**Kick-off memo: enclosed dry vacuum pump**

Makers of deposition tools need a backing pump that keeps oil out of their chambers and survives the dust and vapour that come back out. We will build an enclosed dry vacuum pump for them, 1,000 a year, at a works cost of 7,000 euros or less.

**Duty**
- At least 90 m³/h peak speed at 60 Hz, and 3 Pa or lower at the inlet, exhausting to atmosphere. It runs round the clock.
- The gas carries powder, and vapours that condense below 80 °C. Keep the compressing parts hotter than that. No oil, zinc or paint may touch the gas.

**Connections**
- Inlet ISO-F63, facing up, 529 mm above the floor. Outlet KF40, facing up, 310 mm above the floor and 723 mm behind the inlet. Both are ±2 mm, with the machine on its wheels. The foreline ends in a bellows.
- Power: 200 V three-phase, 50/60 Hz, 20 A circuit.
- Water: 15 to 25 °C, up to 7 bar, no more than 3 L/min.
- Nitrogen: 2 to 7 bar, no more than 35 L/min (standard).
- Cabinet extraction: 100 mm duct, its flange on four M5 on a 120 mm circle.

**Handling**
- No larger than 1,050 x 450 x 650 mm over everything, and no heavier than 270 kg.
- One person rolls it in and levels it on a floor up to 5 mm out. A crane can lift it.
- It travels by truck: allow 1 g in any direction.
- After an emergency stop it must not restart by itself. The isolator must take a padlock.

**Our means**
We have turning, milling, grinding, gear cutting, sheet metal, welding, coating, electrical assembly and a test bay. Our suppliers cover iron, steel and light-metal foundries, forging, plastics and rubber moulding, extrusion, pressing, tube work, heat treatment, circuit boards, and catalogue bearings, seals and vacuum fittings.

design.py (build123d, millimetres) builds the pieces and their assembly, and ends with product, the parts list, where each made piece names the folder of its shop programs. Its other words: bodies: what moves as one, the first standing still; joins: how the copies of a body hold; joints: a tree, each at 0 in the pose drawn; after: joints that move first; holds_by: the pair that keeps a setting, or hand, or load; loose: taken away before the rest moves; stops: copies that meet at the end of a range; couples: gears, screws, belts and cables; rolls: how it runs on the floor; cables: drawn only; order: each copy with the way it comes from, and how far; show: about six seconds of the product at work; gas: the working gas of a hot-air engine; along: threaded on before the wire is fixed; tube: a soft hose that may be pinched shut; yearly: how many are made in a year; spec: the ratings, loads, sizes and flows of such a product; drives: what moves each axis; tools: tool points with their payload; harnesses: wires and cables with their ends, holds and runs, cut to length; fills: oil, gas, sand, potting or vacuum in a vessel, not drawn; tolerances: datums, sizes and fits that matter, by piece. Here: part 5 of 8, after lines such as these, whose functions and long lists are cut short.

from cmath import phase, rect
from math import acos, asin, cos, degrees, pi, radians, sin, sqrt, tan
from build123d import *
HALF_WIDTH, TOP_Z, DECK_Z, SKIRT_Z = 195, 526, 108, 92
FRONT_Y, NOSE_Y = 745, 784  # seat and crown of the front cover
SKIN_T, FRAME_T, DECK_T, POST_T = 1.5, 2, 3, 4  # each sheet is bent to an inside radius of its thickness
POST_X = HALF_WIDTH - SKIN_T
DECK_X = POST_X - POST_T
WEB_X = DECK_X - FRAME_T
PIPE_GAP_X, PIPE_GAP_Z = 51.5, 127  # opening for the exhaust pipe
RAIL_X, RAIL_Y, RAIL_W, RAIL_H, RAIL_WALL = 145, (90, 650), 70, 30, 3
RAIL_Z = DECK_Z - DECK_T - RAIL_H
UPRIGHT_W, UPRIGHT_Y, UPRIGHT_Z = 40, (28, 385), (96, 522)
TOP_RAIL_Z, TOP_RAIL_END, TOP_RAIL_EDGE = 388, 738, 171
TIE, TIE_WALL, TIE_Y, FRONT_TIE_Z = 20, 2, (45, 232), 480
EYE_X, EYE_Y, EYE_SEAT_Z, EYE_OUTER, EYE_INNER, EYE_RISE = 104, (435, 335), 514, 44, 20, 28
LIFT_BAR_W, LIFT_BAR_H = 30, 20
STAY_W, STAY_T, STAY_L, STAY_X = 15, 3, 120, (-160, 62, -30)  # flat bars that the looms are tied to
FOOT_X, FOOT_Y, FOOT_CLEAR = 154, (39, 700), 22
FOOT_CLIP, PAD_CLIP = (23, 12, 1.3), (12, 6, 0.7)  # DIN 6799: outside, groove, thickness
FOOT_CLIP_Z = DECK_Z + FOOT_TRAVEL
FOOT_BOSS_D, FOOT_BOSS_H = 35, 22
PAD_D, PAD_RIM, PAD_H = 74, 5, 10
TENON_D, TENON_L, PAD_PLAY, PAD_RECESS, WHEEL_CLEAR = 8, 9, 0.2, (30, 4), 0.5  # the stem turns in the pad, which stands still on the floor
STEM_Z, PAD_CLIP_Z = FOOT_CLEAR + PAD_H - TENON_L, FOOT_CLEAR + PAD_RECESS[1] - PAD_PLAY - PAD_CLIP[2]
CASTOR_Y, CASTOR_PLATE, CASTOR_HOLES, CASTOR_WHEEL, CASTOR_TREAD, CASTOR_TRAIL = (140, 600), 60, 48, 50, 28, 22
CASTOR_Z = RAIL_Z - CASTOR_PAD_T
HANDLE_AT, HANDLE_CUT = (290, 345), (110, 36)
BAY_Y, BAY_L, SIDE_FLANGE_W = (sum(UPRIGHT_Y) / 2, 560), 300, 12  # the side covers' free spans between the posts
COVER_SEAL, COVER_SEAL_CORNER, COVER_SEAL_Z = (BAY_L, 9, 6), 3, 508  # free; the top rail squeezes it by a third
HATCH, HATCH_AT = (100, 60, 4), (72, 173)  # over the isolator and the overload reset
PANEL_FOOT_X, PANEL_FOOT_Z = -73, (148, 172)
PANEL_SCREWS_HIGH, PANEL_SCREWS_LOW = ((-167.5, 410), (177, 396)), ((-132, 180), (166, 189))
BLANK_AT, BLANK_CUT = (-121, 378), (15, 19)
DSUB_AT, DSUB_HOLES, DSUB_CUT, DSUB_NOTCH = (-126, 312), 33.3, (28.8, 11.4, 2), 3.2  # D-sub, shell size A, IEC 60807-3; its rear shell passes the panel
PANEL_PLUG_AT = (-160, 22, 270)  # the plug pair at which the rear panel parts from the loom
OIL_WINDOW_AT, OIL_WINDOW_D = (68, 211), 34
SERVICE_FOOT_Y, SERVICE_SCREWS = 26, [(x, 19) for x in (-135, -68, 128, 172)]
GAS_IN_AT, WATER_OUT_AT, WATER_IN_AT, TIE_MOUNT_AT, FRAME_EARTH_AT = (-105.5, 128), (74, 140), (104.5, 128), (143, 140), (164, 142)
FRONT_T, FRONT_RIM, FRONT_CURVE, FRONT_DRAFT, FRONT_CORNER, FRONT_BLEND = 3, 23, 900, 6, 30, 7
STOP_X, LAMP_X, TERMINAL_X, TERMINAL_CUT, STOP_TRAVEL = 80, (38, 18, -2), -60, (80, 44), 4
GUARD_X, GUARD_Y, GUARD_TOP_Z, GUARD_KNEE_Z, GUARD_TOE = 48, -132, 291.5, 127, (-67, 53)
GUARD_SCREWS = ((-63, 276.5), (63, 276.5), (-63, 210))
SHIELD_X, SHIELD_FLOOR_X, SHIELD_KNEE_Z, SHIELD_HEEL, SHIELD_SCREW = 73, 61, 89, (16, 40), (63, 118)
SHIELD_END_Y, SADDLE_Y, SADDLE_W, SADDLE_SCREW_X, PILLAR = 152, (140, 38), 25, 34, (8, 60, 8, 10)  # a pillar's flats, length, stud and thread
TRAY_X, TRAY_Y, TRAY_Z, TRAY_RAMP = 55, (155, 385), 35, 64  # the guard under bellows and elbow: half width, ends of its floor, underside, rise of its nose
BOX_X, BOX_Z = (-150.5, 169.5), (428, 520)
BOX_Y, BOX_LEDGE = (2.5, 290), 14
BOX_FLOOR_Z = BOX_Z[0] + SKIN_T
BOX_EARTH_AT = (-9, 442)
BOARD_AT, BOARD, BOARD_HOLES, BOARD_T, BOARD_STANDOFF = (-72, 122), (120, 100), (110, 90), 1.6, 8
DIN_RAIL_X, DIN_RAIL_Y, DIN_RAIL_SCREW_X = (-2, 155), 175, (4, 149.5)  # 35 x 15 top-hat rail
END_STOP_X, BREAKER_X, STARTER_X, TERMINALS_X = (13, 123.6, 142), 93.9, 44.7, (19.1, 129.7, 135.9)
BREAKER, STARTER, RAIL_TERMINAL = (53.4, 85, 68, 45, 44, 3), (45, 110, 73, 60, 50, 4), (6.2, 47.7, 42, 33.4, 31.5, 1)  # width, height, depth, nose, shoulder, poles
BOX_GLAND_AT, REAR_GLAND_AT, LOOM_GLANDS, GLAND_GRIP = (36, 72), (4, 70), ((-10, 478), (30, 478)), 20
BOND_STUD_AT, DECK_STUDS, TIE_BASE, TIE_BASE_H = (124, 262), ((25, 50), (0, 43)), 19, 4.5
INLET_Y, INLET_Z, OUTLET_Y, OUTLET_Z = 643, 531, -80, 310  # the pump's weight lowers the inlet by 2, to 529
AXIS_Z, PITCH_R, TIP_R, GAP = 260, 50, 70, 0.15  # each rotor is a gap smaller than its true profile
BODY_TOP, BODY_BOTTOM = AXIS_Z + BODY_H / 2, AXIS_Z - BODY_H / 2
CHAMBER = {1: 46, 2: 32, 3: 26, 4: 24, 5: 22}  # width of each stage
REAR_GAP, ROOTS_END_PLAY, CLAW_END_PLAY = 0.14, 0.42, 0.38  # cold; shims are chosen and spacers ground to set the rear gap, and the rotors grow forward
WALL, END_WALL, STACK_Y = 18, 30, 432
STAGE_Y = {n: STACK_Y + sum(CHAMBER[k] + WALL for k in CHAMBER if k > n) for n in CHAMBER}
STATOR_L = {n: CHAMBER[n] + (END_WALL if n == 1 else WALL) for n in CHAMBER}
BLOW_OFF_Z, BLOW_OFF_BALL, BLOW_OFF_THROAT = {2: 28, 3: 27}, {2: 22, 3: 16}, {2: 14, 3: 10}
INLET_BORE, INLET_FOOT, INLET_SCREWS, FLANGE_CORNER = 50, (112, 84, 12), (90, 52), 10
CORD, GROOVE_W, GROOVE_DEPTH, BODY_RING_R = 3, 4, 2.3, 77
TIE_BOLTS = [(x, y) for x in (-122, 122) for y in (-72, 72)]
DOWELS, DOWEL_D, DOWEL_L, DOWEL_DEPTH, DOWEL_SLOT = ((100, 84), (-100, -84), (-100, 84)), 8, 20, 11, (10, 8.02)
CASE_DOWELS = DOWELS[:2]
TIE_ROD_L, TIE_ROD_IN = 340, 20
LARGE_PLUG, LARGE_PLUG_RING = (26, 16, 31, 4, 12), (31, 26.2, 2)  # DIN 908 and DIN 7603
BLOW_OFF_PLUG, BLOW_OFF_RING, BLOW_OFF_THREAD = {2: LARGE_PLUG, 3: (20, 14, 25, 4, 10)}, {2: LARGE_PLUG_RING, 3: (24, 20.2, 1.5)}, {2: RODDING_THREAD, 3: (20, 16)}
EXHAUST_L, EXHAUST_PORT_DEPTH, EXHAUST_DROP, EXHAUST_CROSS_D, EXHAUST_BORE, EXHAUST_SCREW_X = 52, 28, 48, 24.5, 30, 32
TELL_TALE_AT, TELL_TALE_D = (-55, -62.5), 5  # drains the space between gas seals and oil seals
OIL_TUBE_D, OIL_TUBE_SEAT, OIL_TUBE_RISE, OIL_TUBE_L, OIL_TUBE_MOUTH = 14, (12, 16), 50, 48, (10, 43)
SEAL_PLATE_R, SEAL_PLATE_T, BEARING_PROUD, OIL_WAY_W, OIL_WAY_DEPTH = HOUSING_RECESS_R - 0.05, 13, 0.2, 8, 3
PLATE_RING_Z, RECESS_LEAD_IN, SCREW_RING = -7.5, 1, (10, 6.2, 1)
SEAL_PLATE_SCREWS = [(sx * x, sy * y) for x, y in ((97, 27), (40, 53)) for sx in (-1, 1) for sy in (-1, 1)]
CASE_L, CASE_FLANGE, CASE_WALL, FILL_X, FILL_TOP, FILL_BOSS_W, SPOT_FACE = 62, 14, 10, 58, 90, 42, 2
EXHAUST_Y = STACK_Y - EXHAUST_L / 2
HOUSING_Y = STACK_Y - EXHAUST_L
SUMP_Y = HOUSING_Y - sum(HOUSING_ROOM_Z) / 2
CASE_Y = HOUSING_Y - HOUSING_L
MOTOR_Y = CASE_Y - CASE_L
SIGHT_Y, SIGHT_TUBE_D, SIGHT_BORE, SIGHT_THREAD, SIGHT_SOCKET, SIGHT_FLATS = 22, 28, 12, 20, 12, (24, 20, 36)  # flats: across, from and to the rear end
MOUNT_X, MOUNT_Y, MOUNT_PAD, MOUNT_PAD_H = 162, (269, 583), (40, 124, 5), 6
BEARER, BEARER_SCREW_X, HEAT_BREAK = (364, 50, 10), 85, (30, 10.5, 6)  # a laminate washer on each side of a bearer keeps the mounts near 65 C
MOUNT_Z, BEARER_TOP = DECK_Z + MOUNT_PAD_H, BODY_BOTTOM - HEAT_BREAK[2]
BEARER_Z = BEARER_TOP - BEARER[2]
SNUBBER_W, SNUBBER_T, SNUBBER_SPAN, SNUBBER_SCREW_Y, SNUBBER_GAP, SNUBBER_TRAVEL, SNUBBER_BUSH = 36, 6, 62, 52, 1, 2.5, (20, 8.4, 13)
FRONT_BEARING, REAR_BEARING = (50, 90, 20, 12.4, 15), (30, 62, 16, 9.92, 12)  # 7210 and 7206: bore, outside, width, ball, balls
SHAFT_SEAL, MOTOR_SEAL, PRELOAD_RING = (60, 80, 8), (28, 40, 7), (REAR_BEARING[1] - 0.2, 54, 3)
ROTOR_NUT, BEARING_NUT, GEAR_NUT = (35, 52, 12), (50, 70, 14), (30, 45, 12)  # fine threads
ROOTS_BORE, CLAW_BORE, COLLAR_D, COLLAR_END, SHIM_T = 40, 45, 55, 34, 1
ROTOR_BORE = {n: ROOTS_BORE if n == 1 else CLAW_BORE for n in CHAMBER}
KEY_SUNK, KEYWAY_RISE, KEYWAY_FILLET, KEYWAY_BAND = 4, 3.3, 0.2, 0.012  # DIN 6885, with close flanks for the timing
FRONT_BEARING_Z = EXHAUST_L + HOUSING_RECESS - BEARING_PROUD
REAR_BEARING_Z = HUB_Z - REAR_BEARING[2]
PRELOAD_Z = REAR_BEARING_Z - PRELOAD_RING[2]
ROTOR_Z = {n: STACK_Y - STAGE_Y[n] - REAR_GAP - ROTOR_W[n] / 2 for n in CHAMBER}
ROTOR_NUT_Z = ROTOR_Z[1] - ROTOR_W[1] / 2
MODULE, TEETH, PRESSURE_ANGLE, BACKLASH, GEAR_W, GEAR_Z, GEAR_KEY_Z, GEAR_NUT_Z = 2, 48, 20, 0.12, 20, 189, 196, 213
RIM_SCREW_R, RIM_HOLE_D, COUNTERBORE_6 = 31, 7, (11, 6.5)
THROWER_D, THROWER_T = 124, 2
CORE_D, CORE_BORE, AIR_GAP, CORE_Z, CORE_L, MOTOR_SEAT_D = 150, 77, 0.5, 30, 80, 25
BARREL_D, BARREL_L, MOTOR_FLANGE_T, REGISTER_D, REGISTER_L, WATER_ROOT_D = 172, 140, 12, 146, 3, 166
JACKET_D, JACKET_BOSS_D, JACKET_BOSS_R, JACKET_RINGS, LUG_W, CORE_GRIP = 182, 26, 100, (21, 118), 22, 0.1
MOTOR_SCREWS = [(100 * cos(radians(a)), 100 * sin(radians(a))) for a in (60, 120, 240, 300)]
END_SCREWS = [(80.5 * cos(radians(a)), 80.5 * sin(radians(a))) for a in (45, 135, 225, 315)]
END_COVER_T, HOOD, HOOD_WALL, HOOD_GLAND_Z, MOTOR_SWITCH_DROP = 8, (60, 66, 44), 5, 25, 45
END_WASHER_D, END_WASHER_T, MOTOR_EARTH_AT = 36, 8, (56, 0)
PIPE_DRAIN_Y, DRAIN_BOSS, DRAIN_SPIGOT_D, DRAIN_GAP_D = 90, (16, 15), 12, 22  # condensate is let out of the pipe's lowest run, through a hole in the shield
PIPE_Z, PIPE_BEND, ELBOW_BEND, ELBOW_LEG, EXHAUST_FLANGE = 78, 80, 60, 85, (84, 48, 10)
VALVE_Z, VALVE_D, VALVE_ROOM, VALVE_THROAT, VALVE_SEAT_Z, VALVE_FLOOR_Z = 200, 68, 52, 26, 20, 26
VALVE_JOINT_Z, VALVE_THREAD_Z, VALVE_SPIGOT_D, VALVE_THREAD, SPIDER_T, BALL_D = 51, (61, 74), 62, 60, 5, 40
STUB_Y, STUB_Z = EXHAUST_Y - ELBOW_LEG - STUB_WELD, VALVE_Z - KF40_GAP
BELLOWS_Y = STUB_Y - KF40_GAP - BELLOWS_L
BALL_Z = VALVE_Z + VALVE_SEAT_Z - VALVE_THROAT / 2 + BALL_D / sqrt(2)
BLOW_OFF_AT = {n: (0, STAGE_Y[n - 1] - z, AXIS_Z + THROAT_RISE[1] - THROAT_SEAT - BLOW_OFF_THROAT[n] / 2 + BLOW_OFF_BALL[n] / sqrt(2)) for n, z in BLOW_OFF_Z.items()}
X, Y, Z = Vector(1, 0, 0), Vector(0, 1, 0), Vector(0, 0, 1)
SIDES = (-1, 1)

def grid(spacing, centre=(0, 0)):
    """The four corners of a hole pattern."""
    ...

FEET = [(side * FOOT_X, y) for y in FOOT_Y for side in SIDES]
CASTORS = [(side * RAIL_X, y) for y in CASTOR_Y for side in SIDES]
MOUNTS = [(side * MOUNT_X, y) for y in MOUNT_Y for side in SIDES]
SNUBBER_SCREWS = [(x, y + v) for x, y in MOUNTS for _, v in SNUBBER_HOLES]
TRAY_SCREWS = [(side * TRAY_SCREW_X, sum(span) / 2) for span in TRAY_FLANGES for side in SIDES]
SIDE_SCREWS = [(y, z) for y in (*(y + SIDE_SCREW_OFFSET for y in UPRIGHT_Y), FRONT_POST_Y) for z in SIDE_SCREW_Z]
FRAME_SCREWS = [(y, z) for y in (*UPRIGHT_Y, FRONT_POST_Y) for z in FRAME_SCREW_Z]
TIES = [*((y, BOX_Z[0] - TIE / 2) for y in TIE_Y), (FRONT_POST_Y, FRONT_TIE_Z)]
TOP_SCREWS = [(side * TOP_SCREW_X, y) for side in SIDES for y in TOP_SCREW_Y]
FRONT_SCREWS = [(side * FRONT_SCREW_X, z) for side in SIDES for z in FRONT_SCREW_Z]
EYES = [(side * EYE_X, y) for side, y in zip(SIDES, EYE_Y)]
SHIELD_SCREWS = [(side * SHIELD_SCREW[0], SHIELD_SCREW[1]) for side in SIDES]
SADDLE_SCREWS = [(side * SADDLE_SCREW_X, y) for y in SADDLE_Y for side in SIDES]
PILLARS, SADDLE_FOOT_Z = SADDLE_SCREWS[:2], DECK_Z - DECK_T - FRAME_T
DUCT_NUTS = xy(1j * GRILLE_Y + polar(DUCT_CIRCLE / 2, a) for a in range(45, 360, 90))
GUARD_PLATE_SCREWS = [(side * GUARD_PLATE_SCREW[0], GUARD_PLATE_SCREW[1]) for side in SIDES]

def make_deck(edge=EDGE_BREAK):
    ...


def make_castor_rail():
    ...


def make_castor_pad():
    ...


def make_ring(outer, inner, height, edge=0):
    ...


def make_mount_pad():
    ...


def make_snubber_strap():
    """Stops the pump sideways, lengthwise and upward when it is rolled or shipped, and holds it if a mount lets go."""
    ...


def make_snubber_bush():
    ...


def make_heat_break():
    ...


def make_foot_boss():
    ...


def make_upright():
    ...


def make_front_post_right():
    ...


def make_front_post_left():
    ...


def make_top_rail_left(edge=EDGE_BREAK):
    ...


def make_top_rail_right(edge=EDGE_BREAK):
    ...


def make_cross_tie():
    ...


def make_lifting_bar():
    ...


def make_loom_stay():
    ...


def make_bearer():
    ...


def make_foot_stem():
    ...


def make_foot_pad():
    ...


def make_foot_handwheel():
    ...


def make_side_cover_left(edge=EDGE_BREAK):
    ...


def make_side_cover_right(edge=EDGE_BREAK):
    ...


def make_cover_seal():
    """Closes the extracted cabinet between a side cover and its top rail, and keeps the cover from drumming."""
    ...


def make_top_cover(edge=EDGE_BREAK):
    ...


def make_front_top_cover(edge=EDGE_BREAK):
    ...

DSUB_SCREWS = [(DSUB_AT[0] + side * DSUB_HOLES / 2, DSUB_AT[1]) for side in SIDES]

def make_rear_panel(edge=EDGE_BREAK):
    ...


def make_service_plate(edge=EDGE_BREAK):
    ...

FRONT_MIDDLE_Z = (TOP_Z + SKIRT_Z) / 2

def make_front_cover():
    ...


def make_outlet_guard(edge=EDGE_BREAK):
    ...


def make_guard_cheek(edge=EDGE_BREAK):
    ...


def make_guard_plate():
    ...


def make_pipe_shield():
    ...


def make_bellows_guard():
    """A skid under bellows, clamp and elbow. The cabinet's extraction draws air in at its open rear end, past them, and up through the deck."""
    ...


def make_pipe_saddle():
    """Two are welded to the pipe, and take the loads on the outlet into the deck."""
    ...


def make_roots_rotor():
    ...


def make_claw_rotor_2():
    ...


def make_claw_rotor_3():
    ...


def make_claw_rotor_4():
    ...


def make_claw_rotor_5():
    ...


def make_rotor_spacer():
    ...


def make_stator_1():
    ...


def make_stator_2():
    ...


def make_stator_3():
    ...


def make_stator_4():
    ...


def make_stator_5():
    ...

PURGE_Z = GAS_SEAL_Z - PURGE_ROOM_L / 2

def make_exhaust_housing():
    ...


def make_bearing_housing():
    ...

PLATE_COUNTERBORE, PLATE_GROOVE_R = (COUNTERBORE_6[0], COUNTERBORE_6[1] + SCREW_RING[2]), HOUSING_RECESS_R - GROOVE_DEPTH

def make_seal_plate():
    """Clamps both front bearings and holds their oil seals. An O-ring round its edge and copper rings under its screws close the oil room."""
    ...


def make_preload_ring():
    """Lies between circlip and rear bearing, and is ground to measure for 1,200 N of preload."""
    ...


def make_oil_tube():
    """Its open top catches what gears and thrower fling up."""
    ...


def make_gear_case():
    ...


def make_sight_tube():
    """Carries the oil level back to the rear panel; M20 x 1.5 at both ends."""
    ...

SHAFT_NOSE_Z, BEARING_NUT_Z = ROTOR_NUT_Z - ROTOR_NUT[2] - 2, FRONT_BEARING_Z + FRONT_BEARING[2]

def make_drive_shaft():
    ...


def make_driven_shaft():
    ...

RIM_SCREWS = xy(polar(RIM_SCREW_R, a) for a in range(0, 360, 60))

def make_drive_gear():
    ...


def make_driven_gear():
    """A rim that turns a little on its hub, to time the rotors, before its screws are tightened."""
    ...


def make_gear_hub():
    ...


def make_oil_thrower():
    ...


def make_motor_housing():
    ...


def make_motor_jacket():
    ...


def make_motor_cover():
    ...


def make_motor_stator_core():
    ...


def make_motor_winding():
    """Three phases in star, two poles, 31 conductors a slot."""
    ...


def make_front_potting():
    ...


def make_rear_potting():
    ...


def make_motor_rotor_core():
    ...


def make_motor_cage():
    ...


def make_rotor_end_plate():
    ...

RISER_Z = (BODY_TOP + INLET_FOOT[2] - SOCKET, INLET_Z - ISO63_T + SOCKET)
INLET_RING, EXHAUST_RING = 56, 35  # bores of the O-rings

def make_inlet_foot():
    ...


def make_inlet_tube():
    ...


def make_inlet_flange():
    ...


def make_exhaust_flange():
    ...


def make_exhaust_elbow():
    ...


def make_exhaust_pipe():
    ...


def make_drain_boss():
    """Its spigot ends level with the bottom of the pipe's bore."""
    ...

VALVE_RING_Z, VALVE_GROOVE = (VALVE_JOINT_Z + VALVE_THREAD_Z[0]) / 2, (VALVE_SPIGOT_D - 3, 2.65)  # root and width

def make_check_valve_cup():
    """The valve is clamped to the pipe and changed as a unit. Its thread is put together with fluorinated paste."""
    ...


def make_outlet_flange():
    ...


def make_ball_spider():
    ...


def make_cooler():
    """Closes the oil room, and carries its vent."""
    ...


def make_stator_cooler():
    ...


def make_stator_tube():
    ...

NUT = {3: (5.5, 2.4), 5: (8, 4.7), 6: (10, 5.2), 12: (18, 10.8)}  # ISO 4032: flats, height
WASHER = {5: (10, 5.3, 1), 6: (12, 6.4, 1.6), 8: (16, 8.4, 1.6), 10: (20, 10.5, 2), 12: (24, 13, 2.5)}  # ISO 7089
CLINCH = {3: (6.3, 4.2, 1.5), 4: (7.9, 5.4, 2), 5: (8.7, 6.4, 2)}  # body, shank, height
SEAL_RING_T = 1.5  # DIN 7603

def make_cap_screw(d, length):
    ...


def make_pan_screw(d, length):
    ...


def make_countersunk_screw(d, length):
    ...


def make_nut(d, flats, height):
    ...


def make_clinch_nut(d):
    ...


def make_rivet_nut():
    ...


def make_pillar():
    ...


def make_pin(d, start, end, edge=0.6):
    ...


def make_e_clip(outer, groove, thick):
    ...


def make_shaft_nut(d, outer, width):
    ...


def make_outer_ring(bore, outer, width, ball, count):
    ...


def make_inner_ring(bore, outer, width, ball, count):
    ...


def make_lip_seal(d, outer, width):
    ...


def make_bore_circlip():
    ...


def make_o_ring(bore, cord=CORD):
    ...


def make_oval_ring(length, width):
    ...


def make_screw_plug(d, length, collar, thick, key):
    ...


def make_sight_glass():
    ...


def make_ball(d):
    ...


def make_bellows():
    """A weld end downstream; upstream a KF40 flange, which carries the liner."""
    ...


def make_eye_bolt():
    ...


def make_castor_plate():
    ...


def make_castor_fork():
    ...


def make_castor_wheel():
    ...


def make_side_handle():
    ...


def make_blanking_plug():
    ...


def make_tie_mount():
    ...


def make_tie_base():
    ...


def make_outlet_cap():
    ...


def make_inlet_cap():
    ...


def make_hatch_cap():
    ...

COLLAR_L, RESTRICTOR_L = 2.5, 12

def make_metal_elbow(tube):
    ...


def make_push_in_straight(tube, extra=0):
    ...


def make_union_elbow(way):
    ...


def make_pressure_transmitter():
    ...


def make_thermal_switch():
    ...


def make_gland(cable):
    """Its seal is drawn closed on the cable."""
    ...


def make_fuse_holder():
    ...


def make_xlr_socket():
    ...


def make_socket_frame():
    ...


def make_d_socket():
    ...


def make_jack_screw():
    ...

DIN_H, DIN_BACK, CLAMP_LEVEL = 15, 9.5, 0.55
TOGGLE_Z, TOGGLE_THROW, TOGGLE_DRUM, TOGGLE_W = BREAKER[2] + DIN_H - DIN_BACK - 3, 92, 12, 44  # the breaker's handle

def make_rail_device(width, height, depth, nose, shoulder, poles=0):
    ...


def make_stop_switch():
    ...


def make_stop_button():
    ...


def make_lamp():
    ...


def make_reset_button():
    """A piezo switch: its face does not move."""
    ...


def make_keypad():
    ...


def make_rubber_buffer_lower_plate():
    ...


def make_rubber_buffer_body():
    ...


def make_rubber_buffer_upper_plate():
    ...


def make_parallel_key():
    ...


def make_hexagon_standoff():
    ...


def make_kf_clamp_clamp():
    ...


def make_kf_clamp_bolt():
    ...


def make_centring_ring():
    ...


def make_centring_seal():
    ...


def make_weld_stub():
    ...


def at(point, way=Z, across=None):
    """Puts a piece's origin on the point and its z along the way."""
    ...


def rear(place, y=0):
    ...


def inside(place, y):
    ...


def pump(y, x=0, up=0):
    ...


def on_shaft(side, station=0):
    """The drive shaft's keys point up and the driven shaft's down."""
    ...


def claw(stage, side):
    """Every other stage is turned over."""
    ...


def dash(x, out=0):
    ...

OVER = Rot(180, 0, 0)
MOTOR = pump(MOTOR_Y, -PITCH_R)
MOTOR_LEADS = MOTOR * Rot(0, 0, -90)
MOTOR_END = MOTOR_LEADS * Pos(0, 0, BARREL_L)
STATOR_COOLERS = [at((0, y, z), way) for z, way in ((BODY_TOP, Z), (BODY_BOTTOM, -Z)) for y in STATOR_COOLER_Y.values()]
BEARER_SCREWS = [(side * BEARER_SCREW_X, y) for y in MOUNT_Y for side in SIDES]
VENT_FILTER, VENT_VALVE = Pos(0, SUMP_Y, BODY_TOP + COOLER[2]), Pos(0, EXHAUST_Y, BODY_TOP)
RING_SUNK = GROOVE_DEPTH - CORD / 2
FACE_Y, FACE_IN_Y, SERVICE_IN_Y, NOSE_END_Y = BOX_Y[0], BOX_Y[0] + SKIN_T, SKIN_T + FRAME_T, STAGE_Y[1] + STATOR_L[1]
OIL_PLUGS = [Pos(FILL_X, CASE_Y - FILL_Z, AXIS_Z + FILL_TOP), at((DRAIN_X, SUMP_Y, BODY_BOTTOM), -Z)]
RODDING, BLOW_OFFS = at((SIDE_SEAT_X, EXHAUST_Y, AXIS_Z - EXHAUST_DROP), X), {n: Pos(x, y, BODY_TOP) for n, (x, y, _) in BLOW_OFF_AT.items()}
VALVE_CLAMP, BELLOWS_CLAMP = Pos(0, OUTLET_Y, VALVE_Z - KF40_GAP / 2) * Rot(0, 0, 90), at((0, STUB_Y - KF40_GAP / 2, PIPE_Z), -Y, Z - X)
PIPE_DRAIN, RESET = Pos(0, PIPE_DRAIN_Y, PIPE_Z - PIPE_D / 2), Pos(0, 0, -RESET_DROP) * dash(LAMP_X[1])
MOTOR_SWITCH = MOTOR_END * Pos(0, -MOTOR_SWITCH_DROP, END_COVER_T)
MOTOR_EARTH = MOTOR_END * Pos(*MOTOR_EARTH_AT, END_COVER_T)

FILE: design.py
LOOM_EXITS = [*(inside(place, BOX_Y[1]) for place in LOOM_GLANDS), at((*REAR_GLAND_AT, BOX_Z[0]), -Z)]
BREAKER_PIVOT = (BREAKER_X, DIN_RAIL_Y, BOX_FLOOR_Z + DIN_BACK + TOGGLE_Z)
STAYS = [*(at((x, TIE_Y[0], BOX_Z[0] - TIE), -Z, Y) for x in STAY_X[:2]), at((STAY_X[2], EYE_Y[0] + LIFT_BAR_W / 2, EYE_SEAT_Z - LIFT_BAR_H + STAY_T), Y, -X)]
# Each tie base, the piece that it sticks to, and its place; the loom or hose runs along its x
TIE_BASES = {
    "feed 1": ("Electrical box-1", at((-70, BOX_Y[1] - SKIN_T, 450), -Y, -X)),
    "feed 2": ("Electrical box-1", at((BOX_X[0] + SKIN_T, 215, 465), X, -Y)),
    "feed 3": ("Electrical box-1", at((BOX_X[0] + SKIN_T, 110, 465), X, -Y)),
    "earth": ("Electrical box-1", at((75, 104, BOX_FLOOR_Z), Z, -X)),
    "rear": ("Electrical box-1", at((-85, 70, BOX_Z[0]), -Z, -X)),
    "sensors": ("Lifting bar-1", at((STAY_X[2], EYE_Y[0], EYE_SEAT_Z - LIFT_BAR_H), -Z, Y)),
    "exhaust pressure": ("Top rail left-1", at((-WEB_X, 590, 508), X, Y)),
    "dashboard 1": ("Lifting bar-1", at((85, EYE_Y[0], EYE_SEAT_Z - LIFT_BAR_H), -Z, X + Y)),
    "dashboard 2": ("Top rail right-1", at((WEB_X, 530, FRONT_TIE_Z), -X, Y)),
    "dashboard 3": ("Top rail right-1", at((WEB_X, 640, FRONT_TIE_Z), -X, Y)),
    "water supply": ("Deck-1", at((72, 108, DECK_Z), Z, Y - X)),
    "water to bearings": ("Electrical box-1", at((72, 150, BOX_Z[0]), -Z, X + Y)),
    "water return 1": ("Top rail right-1", at((WEB_X, 520, 450), -X, -Y)),
    "water return 2": ("Top rail right-1", at((WEB_X, 420, 432), -X, -2 * Y - Z)),
    "water return 3": ("Upright-4", at((DECK_X, UPRIGHT_Y[1], 330), -X, -Z)),
    "water return 4": ("Upright-4", at((DECK_X, UPRIGHT_Y[1], 190), -X, -Z)),
    "water return 5": ("Deck-1", at((124, 315, DECK_Z), Z, -Y)),
    "water return 6": ("Deck-1", at((100, 185, DECK_Z), Z, -X - 3 * Y)),
    "nitrogen 1": ("Upright-1", at((-DECK_X, UPRIGHT_Y[0] + 9, 205), X, Z)),
    "nitrogen 2": ("Upright-1", at((-DECK_X, UPRIGHT_Y[0] + 9, 325), X, Z)),
    "nitrogen 3": ("Top rail left-1", at((-WEB_X, 125, TOP_RAIL_Z + 12), X, Y)),
    "nitrogen 4": ("Top rail left-1", at((-WEB_X, 260, TOP_RAIL_Z + 12), X, Y)),
    "stator switch 1": ("Lifting bar-1", at((100, EYE_Y[0] + LIFT_BAR_W / 2, EYE_SEAT_Z - LIFT_BAR_H / 2), Y, X)),
    "stator switch 2": ("Top rail right-1", at((WEB_X, 475, TOP_RAIL_Z + 12), -X, -Z)),
    "panel lead": ("Rear panel-1", at((DSUB_AT[0], SKIN_T, PANEL_PLUG_AT[2] - 10), Y, -Z)),
}

if __name__ == "__main__":
    pan = {size: make_pan_screw(*size) for size in ((3, 5), (3, 6), (3, 8), (4, 8), (4, 10), (5, 8), (5, 10), (5, 12))}
    cap = {size: make_cap_screw(*size) for size in ((5, 10), (5, 16), (5, 40), (6, 10), (6, 12), (6, 16), (6, 20), (6, 25), (8, 25), (8, 30), (10, 40), (12, 30))}
    castor_rail, mount_pad, foot_boss, upright, cross_tie, lifting_bar = make_castor_rail(), make_mount_pad(), make_foot_boss(), make_upright(), make_cross_tie(), make_lifting_bar()
    foot_stem, foot_pad, handwheel, eye_bolt, side_handle = make_foot_stem(), make_foot_pad(), make_foot_handwheel(), make_eye_bolt(), make_side_handle()
    castor_plate, castor_fork, castor_wheel, foot_clip = make_castor_plate(), make_castor_fork(), make_castor_wheel(), make_e_clip(*FOOT_CLIP)
    stud_plate, mount_rubber, nut_plate, bearer = make_rubber_buffer_lower_plate(), make_rubber_buffer_body(), make_rubber_buffer_upper_plate(), make_bearer()
    snubber_strap, snubber_bush, heat_break, bearer_washer = make_snubber_strap(), make_snubber_bush(), make_heat_break(), make_ring(*WASHER[10])
    weld_stub, centring_ring, centring_seal, kf_clamp, kf_clamp_bolt = make_weld_stub(), make_centring_ring(), make_centring_seal(), make_kf_clamp_clamp(), make_kf_clamp_bolt()
    roots_rotor, claw_2, claw_3, claw_4, claw_5 = make_roots_rotor(), make_claw_rotor_2(), make_claw_rotor_3(), make_claw_rotor_4(), make_claw_rotor_5()
    spacer, shim, key, dowel = make_rotor_spacer(), make_ring(COLLAR_D, CLAW_BORE, SHIM_T), at((0, 0, 0), Y, Z) * make_parallel_key(), make_pin(DOWEL_D, 0, DOWEL_L, 0.8)
    body_ring, castor_pad, pad_clip, pillar = make_oval_ring(2 * (PITCH_R + BODY_RING_R), 2 * BODY_RING_R), make_castor_pad(), make_e_clip(*PAD_CLIP), make_pillar()
    front_outer, front_inner = make_outer_ring(*FRONT_BEARING), make_inner_ring(*FRONT_BEARING)
    rear_outer, rear_inner = make_outer_ring(*REAR_BEARING), make_inner_ring(*REAR_BEARING)

    rotor_nut, bearing_nut, gear_nut = make_shaft_nut(*ROTOR_NUT), make_shaft_nut(*BEARING_NUT), make_shaft_nut(*GEAR_NUT)
    lip_seal, circlip, preload_ring, jacket_ring = make_lip_seal(*SHAFT_SEAL), make_bore_circlip(), make_preload_ring(), make_o_ring(167.5)
    tie_rod, tie_nut, tie_washer, exhaust_washer = make_pin(12, -TIE_ROD_L, 0), make_nut(12, *NUT[12]), make_ring(*WASHER[12]), make_ring(*WASHER[8])
    oil_plug, oil_ring, sight_ring, small_plug = make_screw_plug(16, 12, 21, 3, 8), make_ring(20, 16.2, SEAL_RING_T), make_ring(26, 20.2, SEAL_RING_T), make_screw_plug(10, 8, 14, 3, 5)
    stator_cooler, stator_tube, union_elbow, water_elbow, water_straight = make_stator_cooler(), make_stator_tube(), make_union_elbow(Z), make_metal_elbow(8), make_push_in_straight(8)
    large_plug, large_ring, screw_ring, saddle = make_screw_plug(*LARGE_PLUG), make_ring(*LARGE_PLUG_RING), make_ring(*SCREW_RING), make_pipe_saddle()
    gas_elbow, gas_straight, restrictor = make_metal_elbow(6), make_push_in_straight(6), make_push_in_straight(6, RESTRICTOR_L)
    transmitter, thermal_switch, gland, small_gland, lamp = make_pressure_transmitter(), make_thermal_switch(), make_gland(11), make_gland(8), make_lamp()
    fuse_holder, xlr_socket, jack_screw, standoff, board_standoff = make_fuse_holder(), make_xlr_socket(), make_jack_screw(), make_hexagon_standoff(), make_ring(4.2, 3, BOARD_STANDOFF)
    panel_nut, bulkhead_nut, clinch_3, clinch_4, clinch_5 = make_nut(12, 15, 2.5), make_nut(20, 24, 3), *map(make_clinch_nut, CLINCH)
    earth_stud, washer_5, earth_nut, frame_screw = make_pin(5, 0, 16, 0.3), make_ring(*WASHER[5]), make_nut(5, *NUT[5]), make_countersunk_screw(5, 12)
    socket_frame, end_stop, terminal, tie_base, rivet_nut = make_socket_frame(), make_rail_device(6, 44, 28, 30, 20), make_rail_device(*RAIL_TERMINAL), make_tie_base(), make_rivet_nut()
    fuse_stud, small_nut, loom_stay, cover_seal = make_pin(3, 0, 10, 0.3), make_nut(3, *NUT[3]), make_loom_stay(), make_cover_seal()
    earths = [(rear(BOX_EARTH_AT, FACE_IN_Y), SKIN_T), (Pos(*BOND_STUD_AT, BOX_Z[0]), SKIN_T), *((Pos(*place, DECK_Z - DECK_T), DECK_T) for place in DECK_STUDS)]
    on_rail = Pos(0, DIN_RAIL_Y, BOX_FLOOR_Z + DIN_BACK)

    assembly = Compound(children=[
        Pos(0, 0, DECK_Z) * make_deck(),  # Deck-1
        *[Pos(side * RAIL_X, RAIL_Y[0], RAIL_Z) * castor_rail for side in SIDES],  # Castor rail
        *[Pos(x, y, DECK_Z) * mount_pad for x, y in MOUNTS],  # Mount pad
        *[Pos(x, y, DECK_Z - DECK_T - FOOT_BOSS_H) * foot_boss for x, y in FEET],  # Foot boss
        *[Pos(side * (POST_X - POST_T / 2), y, UPRIGHT_Z[0]) * Rot(0, 0, 180 * (side < 0)) * upright for side in SIDES for y in UPRIGHT_Y],  # Upright
        Pos(-POST_X, FRONT_Y, UPRIGHT_Z[0]) * make_front_post_left(),  # Front post left-1
        Pos(POST_X, FRONT_Y, UPRIGHT_Z[0]) * make_front_post_right(),  # Front post right-1
        Pos(-DECK_X, 0, TOP_Z - SKIN_T) * make_top_rail_left(),  # Top rail left-1
        Pos(DECK_X, 0, TOP_Z - SKIN_T) * make_top_rail_right(),  # Top rail right-1
        *[Pos(0, y, z) * cross_tie for y, z in TIES],  # Cross tie
        *[Pos(0, y, EYE_SEAT_Z) * Rot(0, 0, 180 * (x < 0)) * lifting_bar for x, y in EYES],  # Lifting bar
        *[place * loom_stay for place in STAYS],  # Loom stay
        *[Pos(x, y, EYE_SEAT_Z) * Rot(0, 0, 90 * (x > 0)) * eye_bolt for x, y in EYES],  # Lifting eye
        *[at((side * POST_X, y, z), side * X) * frame_screw for side in SIDES for y, z in FRAME_SCREWS],  # Frame screw
        *[at((side * WEB_X, y, z), -side * X) * clinch_5 for side in SIDES for y, z in FRAME_SCREWS],  # Frame clinch nut
        *[at((x, y, TOP_Z - SKIN_T - FRAME_T), -Z) * clinch_5 for x, y in TOP_SCREWS],  # Ledge clinch nut
        *[inside(place, SKIN_T + FRAME_T) * clinch_5 for place in PANEL_SCREWS_HIGH],  # Panel clinch nut
        *[Pos(x, y, STEM_Z) * foot_stem for x, y in FEET],  # Foot stem
        *[Pos(x, y, FOOT_CLEAR) * foot_pad for x, y in FEET],  # Foot pad
        *[Pos(x, y, FOOT_CLEAR + PAD_H + WHEEL_CLEAR) * handwheel for x, y in FEET],  # Foot handwheel
        *[Pos(x, y, FOOT_CLIP_Z) * foot_clip for x, y in FEET],  # Foot clip
        *[Pos(x, y, PAD_CLIP_Z) * pad_clip for x, y in FEET],  # Pad clip
        *[Pos(x, y, CASTOR_Z) * castor_pad for x, y in CASTORS],  # Castor pad
        *[Pos(x, y, CASTOR_Z) * castor_plate for x, y in CASTORS],  # Castor plate
        *[Pos(x, y, CASTOR_Z) * castor_fork for x, y in CASTORS],  # Castor fork
        *[Pos(x, y, CASTOR_Z) * castor_wheel for x, y in CASTORS],  # Castor wheel
        *[at((x, y, CASTOR_Z - 3), -Z) * cap[6, 10] for place in CASTORS for x, y in grid((CASTOR_HOLES, CASTOR_HOLES), place)],  # Castor screw
        *[Pos(x, y, MOUNT_Z) * stud_plate for x, y in MOUNTS],  # Mount stud plate
        *[Pos(x, y, MOUNT_Z) * mount_rubber for x, y in MOUNTS],  # Mount rubber
        *[Pos(x, y, MOUNT_Z) * nut_plate for x, y in MOUNTS],  # Mount nut plate
        *[Pos(x, y, MOUNT_Z) * snubber_strap for x, y in MOUNTS],  # Snubber strap
        *[Pos(x, y, MOUNT_Z + SNUBBER_T) * cap[6, 12] for x, y in SNUBBER_SCREWS],  # Snubber screw
        *[Pos(x, y, BEARER_TOP) * snubber_bush for x, y in MOUNTS],  # Snubber bush
        *[Pos(x, y, BEARER_TOP + SNUBBER_BUSH[2]) * cap[8, 30] for x, y in MOUNTS],  # Mount screw
        *[Pos(0, y, BEARER_Z) * bearer for y in MOUNT_Y],  # Bearer
        *[Pos(x, y, z) * heat_break for z in (BEARER_TOP, BEARER_Z - HEAT_BREAK[2]) for x, y in BEARER_SCREWS],  # Heat break
        *[at((x, y, BEARER_Z - HEAT_BREAK[2]), -Z) * bearer_washer for x, y in BEARER_SCREWS],  # Bearer washer
        *[at((x, y, BEARER_Z - HEAT_BREAK[2] - WASHER[10][2]), -Z) * cap[10, 40] for x, y in BEARER_SCREWS],  # Bearer screw

        Pos(-HALF_WIDTH, 0, DECK_Z) * make_side_cover_left(),  # Side cover left-1
        Pos(HALF_WIDTH, 0, DECK_Z) * make_side_cover_right(),  # Side cover right-1
        *[at((side * POST_X, y, COVER_SEAL_Z), -side * X) * cover_seal for side in SIDES for y in BAY_Y],  # Cover seal
        *[at((side * HALF_WIDTH, *HANDLE_AT), side * X) * side_handle for side in SIDES],  # Side handle
        *[at((side * HALF_WIDTH, y, z), side * X) * pan[5, 8] for side in SIDES for y, z in SIDE_SCREWS],  # Side cover screw
        Pos(0, 0, TOP_Z) * make_top_cover(),  # Top cover-1
        Pos(0, INLET_Y, TOP_Z) * make_front_top_cover(),  # Front top cover-1
        Pos(*HATCH_AT, TOP_Z) * make_hatch_cap(),  # Hatch cap-1
        *[at((x, y, TOP_Z - SKIN_T), -Z) * clinch_5 for x, y in DUCT_NUTS],  # Duct clinch nut
        *[Pos(x, y, TOP_Z) * pan[5, 8] for x, y in TOP_SCREWS],  # Top cover screw
        at((0, FRONT_Y, FRONT_MIDDLE_Z), Y, -X) * make_front_cover(),  # Front cover-1
        *[inside(place, FRONT_Y + FRONT_T) * pan[5, 8] for place in FRONT_SCREWS],  # Front cover screw
        dash(STOP_X) * make_stop_switch(),  # Emergency stop switch-1
        dash(STOP_X) * make_stop_button(),  # Emergency stop button-1
        dash(STOP_X, -FRONT_T) * OVER * make_nut(22, 26, 2.5),  # Stop switch nut-1
        dash(LAMP_X[0]) * lamp,  # Alarm lamp-1
        dash(LAMP_X[1]) * lamp,  # Warning lamp-1
        dash(LAMP_X[2]) * lamp,  # Running lamp-1
        *[dash(x, -FRONT_T) * OVER * panel_nut for x in LAMP_X],  # Lamp nut
        RESET * make_reset_button(),  # Reset button-1
        RESET * Pos(0, 0, -FRONT_T) * OVER * panel_nut,  # Reset button nut-1
        dash(TERMINAL_X) * make_keypad(),  # Keypad-1
        Pos(0, 0, PANEL_FOOT_Z[1]) * make_rear_panel(),  # Rear panel-1
        *[rear(place) * washer_5 for place in (*PANEL_SCREWS_HIGH, *PANEL_SCREWS_LOW)],  # Rear panel washer
        *[rear(place, -WASHER[5][2]) * pan[5, 10] for place in (*PANEL_SCREWS_HIGH, *PANEL_SCREWS_LOW)],  # Rear panel screw
        rear(BLANK_AT) * make_blanking_plug(),  # Blanking plug-1
        rear(DSUB_AT) * make_d_socket(),  # D socket-1
        *[rear(DSUB_AT) * Pos(side * DSUB_HOLES / 2, 0, 1) * jack_screw for side in SIDES],  # Jack screw
        *[inside(place, SKIN_T) * Rot(0, 0, 30) * small_nut for place in DSUB_SCREWS],  # Jack screw nut
        Pos(0, 0, DECK_Z) * make_service_plate(),  # Service plate-1
        *[Pos(x, y, DECK_Z + FRAME_T) * pan[5, 8] for x, y in SERVICE_SCREWS],  # Service plate screw
        *[at((x, y, DECK_Z - DECK_T), -Z) * clinch_5 for x, y in SERVICE_SCREWS],  # Deck clinch nut
        *[Pos(x, y, DECK_Z) * clinch_5 for x, y in SADDLE_SCREWS],  # Saddle clinch nut
        *[inside(place, SKIN_T + FRAME_T) * clinch_5 for place in (*PANEL_SCREWS_LOW, *SHIELD_SCREWS)],  # Service plate clinch nut
        rear(TIE_MOUNT_AT, SKIN_T) * make_tie_mount(),  # Tie mount-1
        rear(FRAME_EARTH_AT, SERVICE_IN_Y) * make_pin(6, 0, 20, 0.3),  # Frame earth stud-1
        rear(FRAME_EARTH_AT, SKIN_T) * make_ring(*WASHER[6]),  # Frame earth washer-1
        rear(FRAME_EARTH_AT, SKIN_T - WASHER[6][2]) * make_nut(6, *NUT[6]),  # Frame earth nut-1
        Pos(0, 0, GUARD_TOP_Z) * make_outlet_guard(),  # Outlet guard-1
        Pos(0, 0, GUARD_TOP_Z) * make_guard_cheek(),  # Guard cheek-1
        Pos(0, 0, GUARD_TOP_Z) * make_guard_plate(),  # Guard plate-1
        *[rear(place, -SKIN_T) * washer_5 for place in GUARD_SCREWS],  # Guard washer
        *[rear(place, -SKIN_T - WASHER[5][2]) * pan[5, 10] for place in GUARD_SCREWS],  # Guard screw
        *[inside(place, SKIN_T) * clinch_5 for place in GUARD_SCREWS],  # Guard clinch nut
        *[Pos(x, y, GUARD_TOP_Z) * pan[4, 8] for x, y in GUARD_PLATE_SCREWS],  # Guard plate screw
        *[at((x, y, GUARD_TOP_Z - 2 * SKIN_T), -Z) * clinch_4 for x, y in GUARD_PLATE_SCREWS],  # Guard plate clinch nut
        Pos(0, 0, PIPE_GAP_Z) * make_pipe_shield(),  # Pipe shield-1
        *[rear(place, SKIN_T - FRAME_T) * pan[5, 8] for place in SHIELD_SCREWS],  # Shield screw
        *[Pos(0, y, PIPE_Z) * saddle for y in SADDLE_Y],  # Pipe saddle
        *[at((x, y, z), -Z) * washer_5 for z in (SADDLE_FOOT_Z, SHIELD_HEEL[1]) for x, y in PILLARS],  # Pillar washer
        *[at((x, y, SADDLE_FOOT_Z - WASHER[5][2]), -Z) * pillar for x, y in PILLARS],  # Shield pillar
        *[at((x, y, SHIELD_HEEL[1] - WASHER[5][2]), -Z) * cap[5, 10] for x, y in PILLARS],  # Pillar screw
        *[at((x, y, SADDLE_FOOT_Z), -Z) * washer_5 for x, y in SADDLE_SCREWS[2:]],  # Saddle washer
        *[at((x, y, SADDLE_FOOT_Z - WASHER[5][2]), -Z) * cap[5, 10] for x, y in SADDLE_SCREWS[2:]],  # Saddle screw
        Pos(0, 0, TRAY_Z) * make_bellows_guard(),  # Bellows guard-1
        *[Pos(x, y, DECK_Z) * clinch_5 for x, y in TRAY_SCREWS],  # Bellows guard clinch nut
        *[at((x, y, DECK_Z - 2 * DECK_T), -Z) * washer_5 for x, y in TRAY_SCREWS],  # Bellows guard washer
        *[at((x, y, DECK_Z - 2 * DECK_T - WASHER[5][2]), -Z) * cap[5, 10] for x, y in TRAY_SCREWS],  # Bellows guard screw

        pump(STAGE_Y[1] + STATOR_L[1]) * make_stator_1(),  # Stator 1-1
        pump(STAGE_Y[2] + STATOR_L[2]) * make_stator_2(),  # Stator 2-1
        pump(STAGE_Y[3] + STATOR_L[3]) * make_stator_3(),  # Stator 3-1
        pump(STAGE_Y[4] + STATOR_L[4]) * make_stator_4(),  # Stator 4-1
        pump(STAGE_Y[5] + STATOR_L[5]) * make_stator_5(),  # Stator 5-1
        pump(STACK_Y) * make_exhaust_housing(),  # Exhaust housing-1
        pump(HOUSING_Y) * make_bearing_housing(),  # Bearing housing-1
        pump(CASE_Y) * make_gear_case(),  # Gear case-1
        *[pump(STAGE_Y[n] + RING_SUNK) * body_ring for n in CHAMBER],  # Stator O-ring
        *[pump(y) * body_ring for y in (HOUSING_Y - RING_SUNK, CASE_Y + RING_SUNK)],  # Housing O-ring
        *[pump(y + DOWEL_L / 2, *place) * dowel for y in (*STAGE_Y.values(), HOUSING_Y, CASE_Y) for place in (CASE_DOWELS if y == CASE_Y else DOWELS)],  # Dowel
        *[pump(HOUSING_Y - TIE_ROD_IN, *place) * tie_rod for place in TIE_BOLTS],  # Tie rod
        *[pump(NOSE_END_Y, *place) * OVER * tie_washer for place in TIE_BOLTS],  # Tie rod washer
        *[pump(NOSE_END_Y + WASHER[12][2], *place) * OVER * tie_nut for place in TIE_BOLTS],  # Tie rod nut
        *[pump(CASE_Y - CASE_FLANGE, *place) * cap[12, 30] for place in TIE_BOLTS],  # Gear case screw
        on_shaft(-1) * make_drive_shaft(),  # Drive shaft-1
        on_shaft(1) * make_driven_shaft(),  # Driven shaft-1
        *[on_shaft(side, ROTOR_Z[1]) * Rot(0, 90 + 90 * side, 0) * roots_rotor for side in SIDES],  # Roots rotor
        *[claw(2, side) * claw_2 for side in SIDES],  # Claw rotor 2
        *[claw(3, side) * claw_3 for side in SIDES],  # Claw rotor 3
        *[claw(4, side) * claw_4 for side in SIDES],  # Claw rotor 4
        *[claw(5, side) * claw_5 for side in SIDES],  # Claw rotor 5
        *[on_shaft(side, STACK_Y - STAGE_Y[n] - REAR_GAP) * spacer for n in range(1, 5) for side in SIDES],  # Rotor spacer
        *[on_shaft(side, ROTOR_Z[n]) * Pos(0, ROTOR_BORE[n] / 2 - KEY_SUNK) * key for n in CHAMBER for side in SIDES],  # Rotor key
        *[on_shaft(side, -REAR_GAP) * shim for side in SIDES],  # Rotor shim
        *[on_shaft(side, ROTOR_NUT_Z) * OVER * rotor_nut for side in SIDES],  # Rotor nut
        *[on_shaft(side, EXHAUST_L) * OVER * lip_seal for side in SIDES],  # Gas seal
        *[on_shaft(side, FRONT_BEARING_Z - OIL_WAY_DEPTH - SHAFT_SEAL[2]) * lip_seal for side in SIDES],  # Oil seal
        pump(STACK_Y - FRONT_BEARING_Z) * make_seal_plate(),  # Seal plate-1
        pump(STACK_Y - FRONT_BEARING_Z - PLATE_RING_Z) * make_oval_ring(2 * (PITCH_R + PLATE_GROOVE_R) + CORD, 2 * PLATE_GROOVE_R + CORD),  # Seal plate O-ring-1
        *[pump(STACK_Y - FRONT_BEARING_Z + SEAL_PLATE_T - PLATE_COUNTERBORE[1], *place) * OVER * screw_ring for place in SEAL_PLATE_SCREWS],  # Screw sealing ring
        *[pump(STACK_Y - FRONT_BEARING_Z + SEAL_PLATE_T - COUNTERBORE_6[1], *place) * OVER * cap[6, 16] for place in SEAL_PLATE_SCREWS],  # Seal plate screw
        at((TELL_TALE_AT[0], STACK_Y - PURGE_Z, BODY_BOTTOM), -Z) * small_plug,  # Tell-tale plug-1
        *[on_shaft(side, BEARING_NUT_Z) * OVER * front_outer for side in SIDES],  # Front bearing outer ring
        *[on_shaft(side, BEARING_NUT_Z) * OVER * front_inner for side in SIDES],  # Front bearing inner ring
        *[on_shaft(side, BEARING_NUT_Z) * bearing_nut for side in SIDES],  # Bearing nut
        *[on_shaft(side, REAR_BEARING_Z) * rear_outer for side in SIDES],  # Rear bearing outer ring
        *[on_shaft(side, REAR_BEARING_Z) * rear_inner for side in SIDES],  # Rear bearing inner ring
        *[on_shaft(side, PRELOAD_Z) * preload_ring for side in SIDES],  # Preload ring
        *[on_shaft(side, PRELOAD_Z) * OVER * circlip for side in SIDES],  # Bearing circlip
        pump(CASE_Y, 0, OIL_TUBE_RISE) * make_oil_tube(),  # Oil tube-1
        on_shaft(-1, GEAR_Z) * make_drive_gear(),  # Drive gear-1
        on_shaft(1, GEAR_Z) * make_driven_gear(),  # Driven gear-1
        on_shaft(1, GEAR_Z) * make_gear_hub(),  # Gear hub-1
        *[on_shaft(1, GEAR_Z + GEAR_W - 6.5) * Pos(*place) * cap[6, 20] for place in RIM_SCREWS],  # Timing screw
        *[on_shaft(side, GEAR_KEY_Z) * Pos(0, REAR_BEARING[0] / 2 - KEY_SUNK) * key for side in SIDES],  # Gear key
        on_shaft(-1, GEAR_NUT_Z - THROWER_T) * make_oil_thrower(),  # Oil thrower-1
        *[on_shaft(side, GEAR_NUT_Z) * gear_nut for side in SIDES],  # Gear nut
        rear(OIL_WINDOW_AT, MOTOR_Y - SEAL_RING_T) * make_sight_tube(),  # Sight tube-1
        *[rear(OIL_WINDOW_AT, y) * sight_ring for y in (MOTOR_Y, SIGHT_Y - SEAL_RING_T)],  # Sight sealing ring
        rear(OIL_WINDOW_AT, SIGHT_Y - 2 * SEAL_RING_T) * make_sight_glass(),  # Sight glass-1
        *[place * oil_ring for place in OIL_PLUGS],  # Oil plug sealing ring
        *[place * Pos(0, 0, SEAL_RING_T) * oil_plug for place in OIL_PLUGS],  # Oil plug
        VENT_FILTER * restrictor,  # Vent filter-1
        VENT_VALVE * restrictor,  # Vent check valve-1
        RODDING * large_ring,  # Rodding plug sealing ring-1
        RODDING * Pos(0, 0, LARGE_PLUG_RING[2]) * large_plug,  # Rodding plug-1
        Pos(*BLOW_OFF_AT[2]) * make_ball(BLOW_OFF_BALL[2]),  # Blow-off ball-1
        BLOW_OFFS[2] * large_ring,  # Blow-off plug sealing ring-1
        BLOW_OFFS[2] * Pos(0, 0, BLOW_OFF_RING[2][2]) * large_plug,  # Blow-off plug-1
        Pos(*BLOW_OFF_AT[3]) * make_ball(BLOW_OFF_BALL[3]),  # Claw blow-off ball-1
        BLOW_OFFS[3] * make_ring(*BLOW_OFF_RING[3]),  # Claw blow-off plug sealing ring-1
        BLOW_OFFS[3] * Pos(0, 0, BLOW_OFF_RING[3][2]) * make_screw_plug(*BLOW_OFF_PLUG[3]),  # Claw blow-off plug-1

        MOTOR * Pos(0, 0, REGISTER_L) * OVER * make_lip_seal(*MOTOR_SEAL),  # Motor seal-1
        MOTOR * make_motor_housing(),  # Motor housing-1
        MOTOR * make_motor_jacket(),  # Motor jacket-1
        *[MOTOR * Pos(0, 0, z) * jacket_ring for z in JACKET_RINGS],  # Jacket O-ring
        *[MOTOR * Pos(x, y, MOTOR_FLANGE_T) * cap[8, 25] for x, y in MOTOR_SCREWS],  # Motor screw
        MOTOR * Pos(0, 0, CORE_Z) * make_motor_stator_core(),  # Motor stator core-1
        MOTOR_LEADS * Pos(0, 0, CORE_Z) * make_motor_winding(),  # Motor winding-1
        MOTOR * Pos(0, 0, CORE_Z) * OVER * make_front_potting(),  # Front potting-1
        MOTOR_LEADS * Pos(0, 0, CORE_Z + CORE_L) * make_rear_potting(),  # Rear potting-1
        MOTOR * Pos(0, 0, CORE_Z) * make_motor_rotor_core(),  # Motor rotor core-1
        MOTOR * Pos(0, 0, CORE_Z) * make_motor_cage(),  # Motor cage-1
        MOTOR * Pos(0, MOTOR_SEAT_D / 2 - KEY_SUNK, CORE_Z + CORE_L / 2) * key,  # Motor key-1
        MOTOR * Pos(0, 0, CORE_Z + CORE_L) * make_rotor_end_plate(),  # Rotor end plate-1
        MOTOR * Pos(0, 0, CORE_Z + CORE_L + END_WASHER_T) * cap[8, 25],  # Rotor end screw-1
        MOTOR_END * make_motor_cover(),  # Motor cover-1
        *[MOTOR_END * Pos(x, y, END_COVER_T) * cap[5, 16] for x, y in END_SCREWS],  # Motor cover screw
        MOTOR_END * at((0, HOOD[1], HOOD_GLAND_Z), Y) * gland,  # Motor gland-1
        MOTOR_SWITCH * thermal_switch,  # Motor thermal switch-1
        MOTOR_EARTH * washer_5,  # Motor earth washer-1
        MOTOR_EARTH * Pos(0, 0, WASHER[5][2]) * pan[5, 10],  # Motor earth screw-1

        Pos(0, INLET_Y, BODY_TOP) * make_inlet_foot(),  # Inlet foot-1
        Pos(0, INLET_Y, RISER_Z[0]) * make_inlet_tube(),  # Inlet tube-1
        Pos(0, INLET_Y, INLET_Z) * make_inlet_flange(),  # Inlet flange-1
        Pos(0, INLET_Y, BODY_TOP + RING_SUNK) * make_o_ring(INLET_RING),  # Inlet O-ring-1
        *[Pos(x, y, BODY_TOP + INLET_FOOT[2]) * cap[8, 25] for x, y in grid(INLET_SCREWS, (0, INLET_Y))],  # Inlet screw
        Pos(0, INLET_Y, INLET_Z) * make_inlet_cap(),  # Inlet cap-1
        Pos(0, EXHAUST_Y, BODY_BOTTOM) * make_exhaust_flange(),  # Exhaust flange-1
        Pos(0, EXHAUST_Y, BODY_BOTTOM - RING_SUNK) * make_o_ring(EXHAUST_RING),  # Exhaust O-ring-1

        *[at((side * EXHAUST_SCREW_X, EXHAUST_Y, BODY_BOTTOM - EXHAUST_FLANGE[2]), -Z) * exhaust_washer for side in SIDES],  # Exhaust washer
        *[at((side * EXHAUST_SCREW_X, EXHAUST_Y, BODY_BOTTOM - EXHAUST_FLANGE[2] - WASHER[8][2]), -Z) * cap[8, 25] for side in SIDES],  # Exhaust screw
        Pos(0, EXHAUST_Y, PIPE_Z) * make_exhaust_elbow(),  # Exhaust elbow-1
        at((0, BELLOWS_Y, PIPE_Z), Y) * make_bellows(),  # Exhaust bellows-1
        Pos(0, OUTLET_Y, PIPE_Z) * make_exhaust_pipe(),  # Exhaust pipe-1
        PIPE_DRAIN * make_drain_boss(),  # Drain boss-1
        PIPE_DRAIN * OVER * Pos(0, 0, DRAIN_BOSS[1]) * small_plug,  # Drain plug-1
        *[place * weld_stub for place in (Pos(0, OUTLET_Y, STUB_Z) * OVER, at((0, STUB_Y, PIPE_Z), Y))],  # Pipe flange
        *[place * centring_ring for place in (VALVE_CLAMP, BELLOWS_CLAMP)],  # Centring ring
        *[place * centring_seal for place in (VALVE_CLAMP, BELLOWS_CLAMP)],  # Centring ring seal
        VALVE_CLAMP * kf_clamp,  # Valve clamp-1
        VALVE_CLAMP * kf_clamp_bolt,  # Valve clamp bolt-1
        BELLOWS_CLAMP * kf_clamp,  # Bellows clamp-1
        BELLOWS_CLAMP * kf_clamp_bolt,  # Bellows clamp bolt-1
        Pos(0, OUTLET_Y, VALVE_Z) * make_check_valve_cup(),  # Check valve cup-1
        Pos(0, OUTLET_Y, BALL_Z) * make_ball(BALL_D),  # Check ball-1
        Pos(0, OUTLET_Y, VALVE_Z + VALVE_THREAD_Z[1]) * make_ball_spider(),  # Ball spider-1
        Pos(0, OUTLET_Y, VALVE_Z + VALVE_RING_Z) * make_o_ring(VALVE_GROOVE[0], 2),  # Valve O-ring-1
        Pos(0, OUTLET_Y, VALVE_Z) * make_outlet_flange(),  # Outlet flange-1
        Pos(0, OUTLET_Y, OUTLET_Z) * make_outlet_cap(),  # Outlet cap-1

        Pos(0, SUMP_Y, BODY_TOP) * make_cooler(),  # Cooler-1
        *[place * stator_cooler for place in STATOR_COOLERS],  # Stator cooler
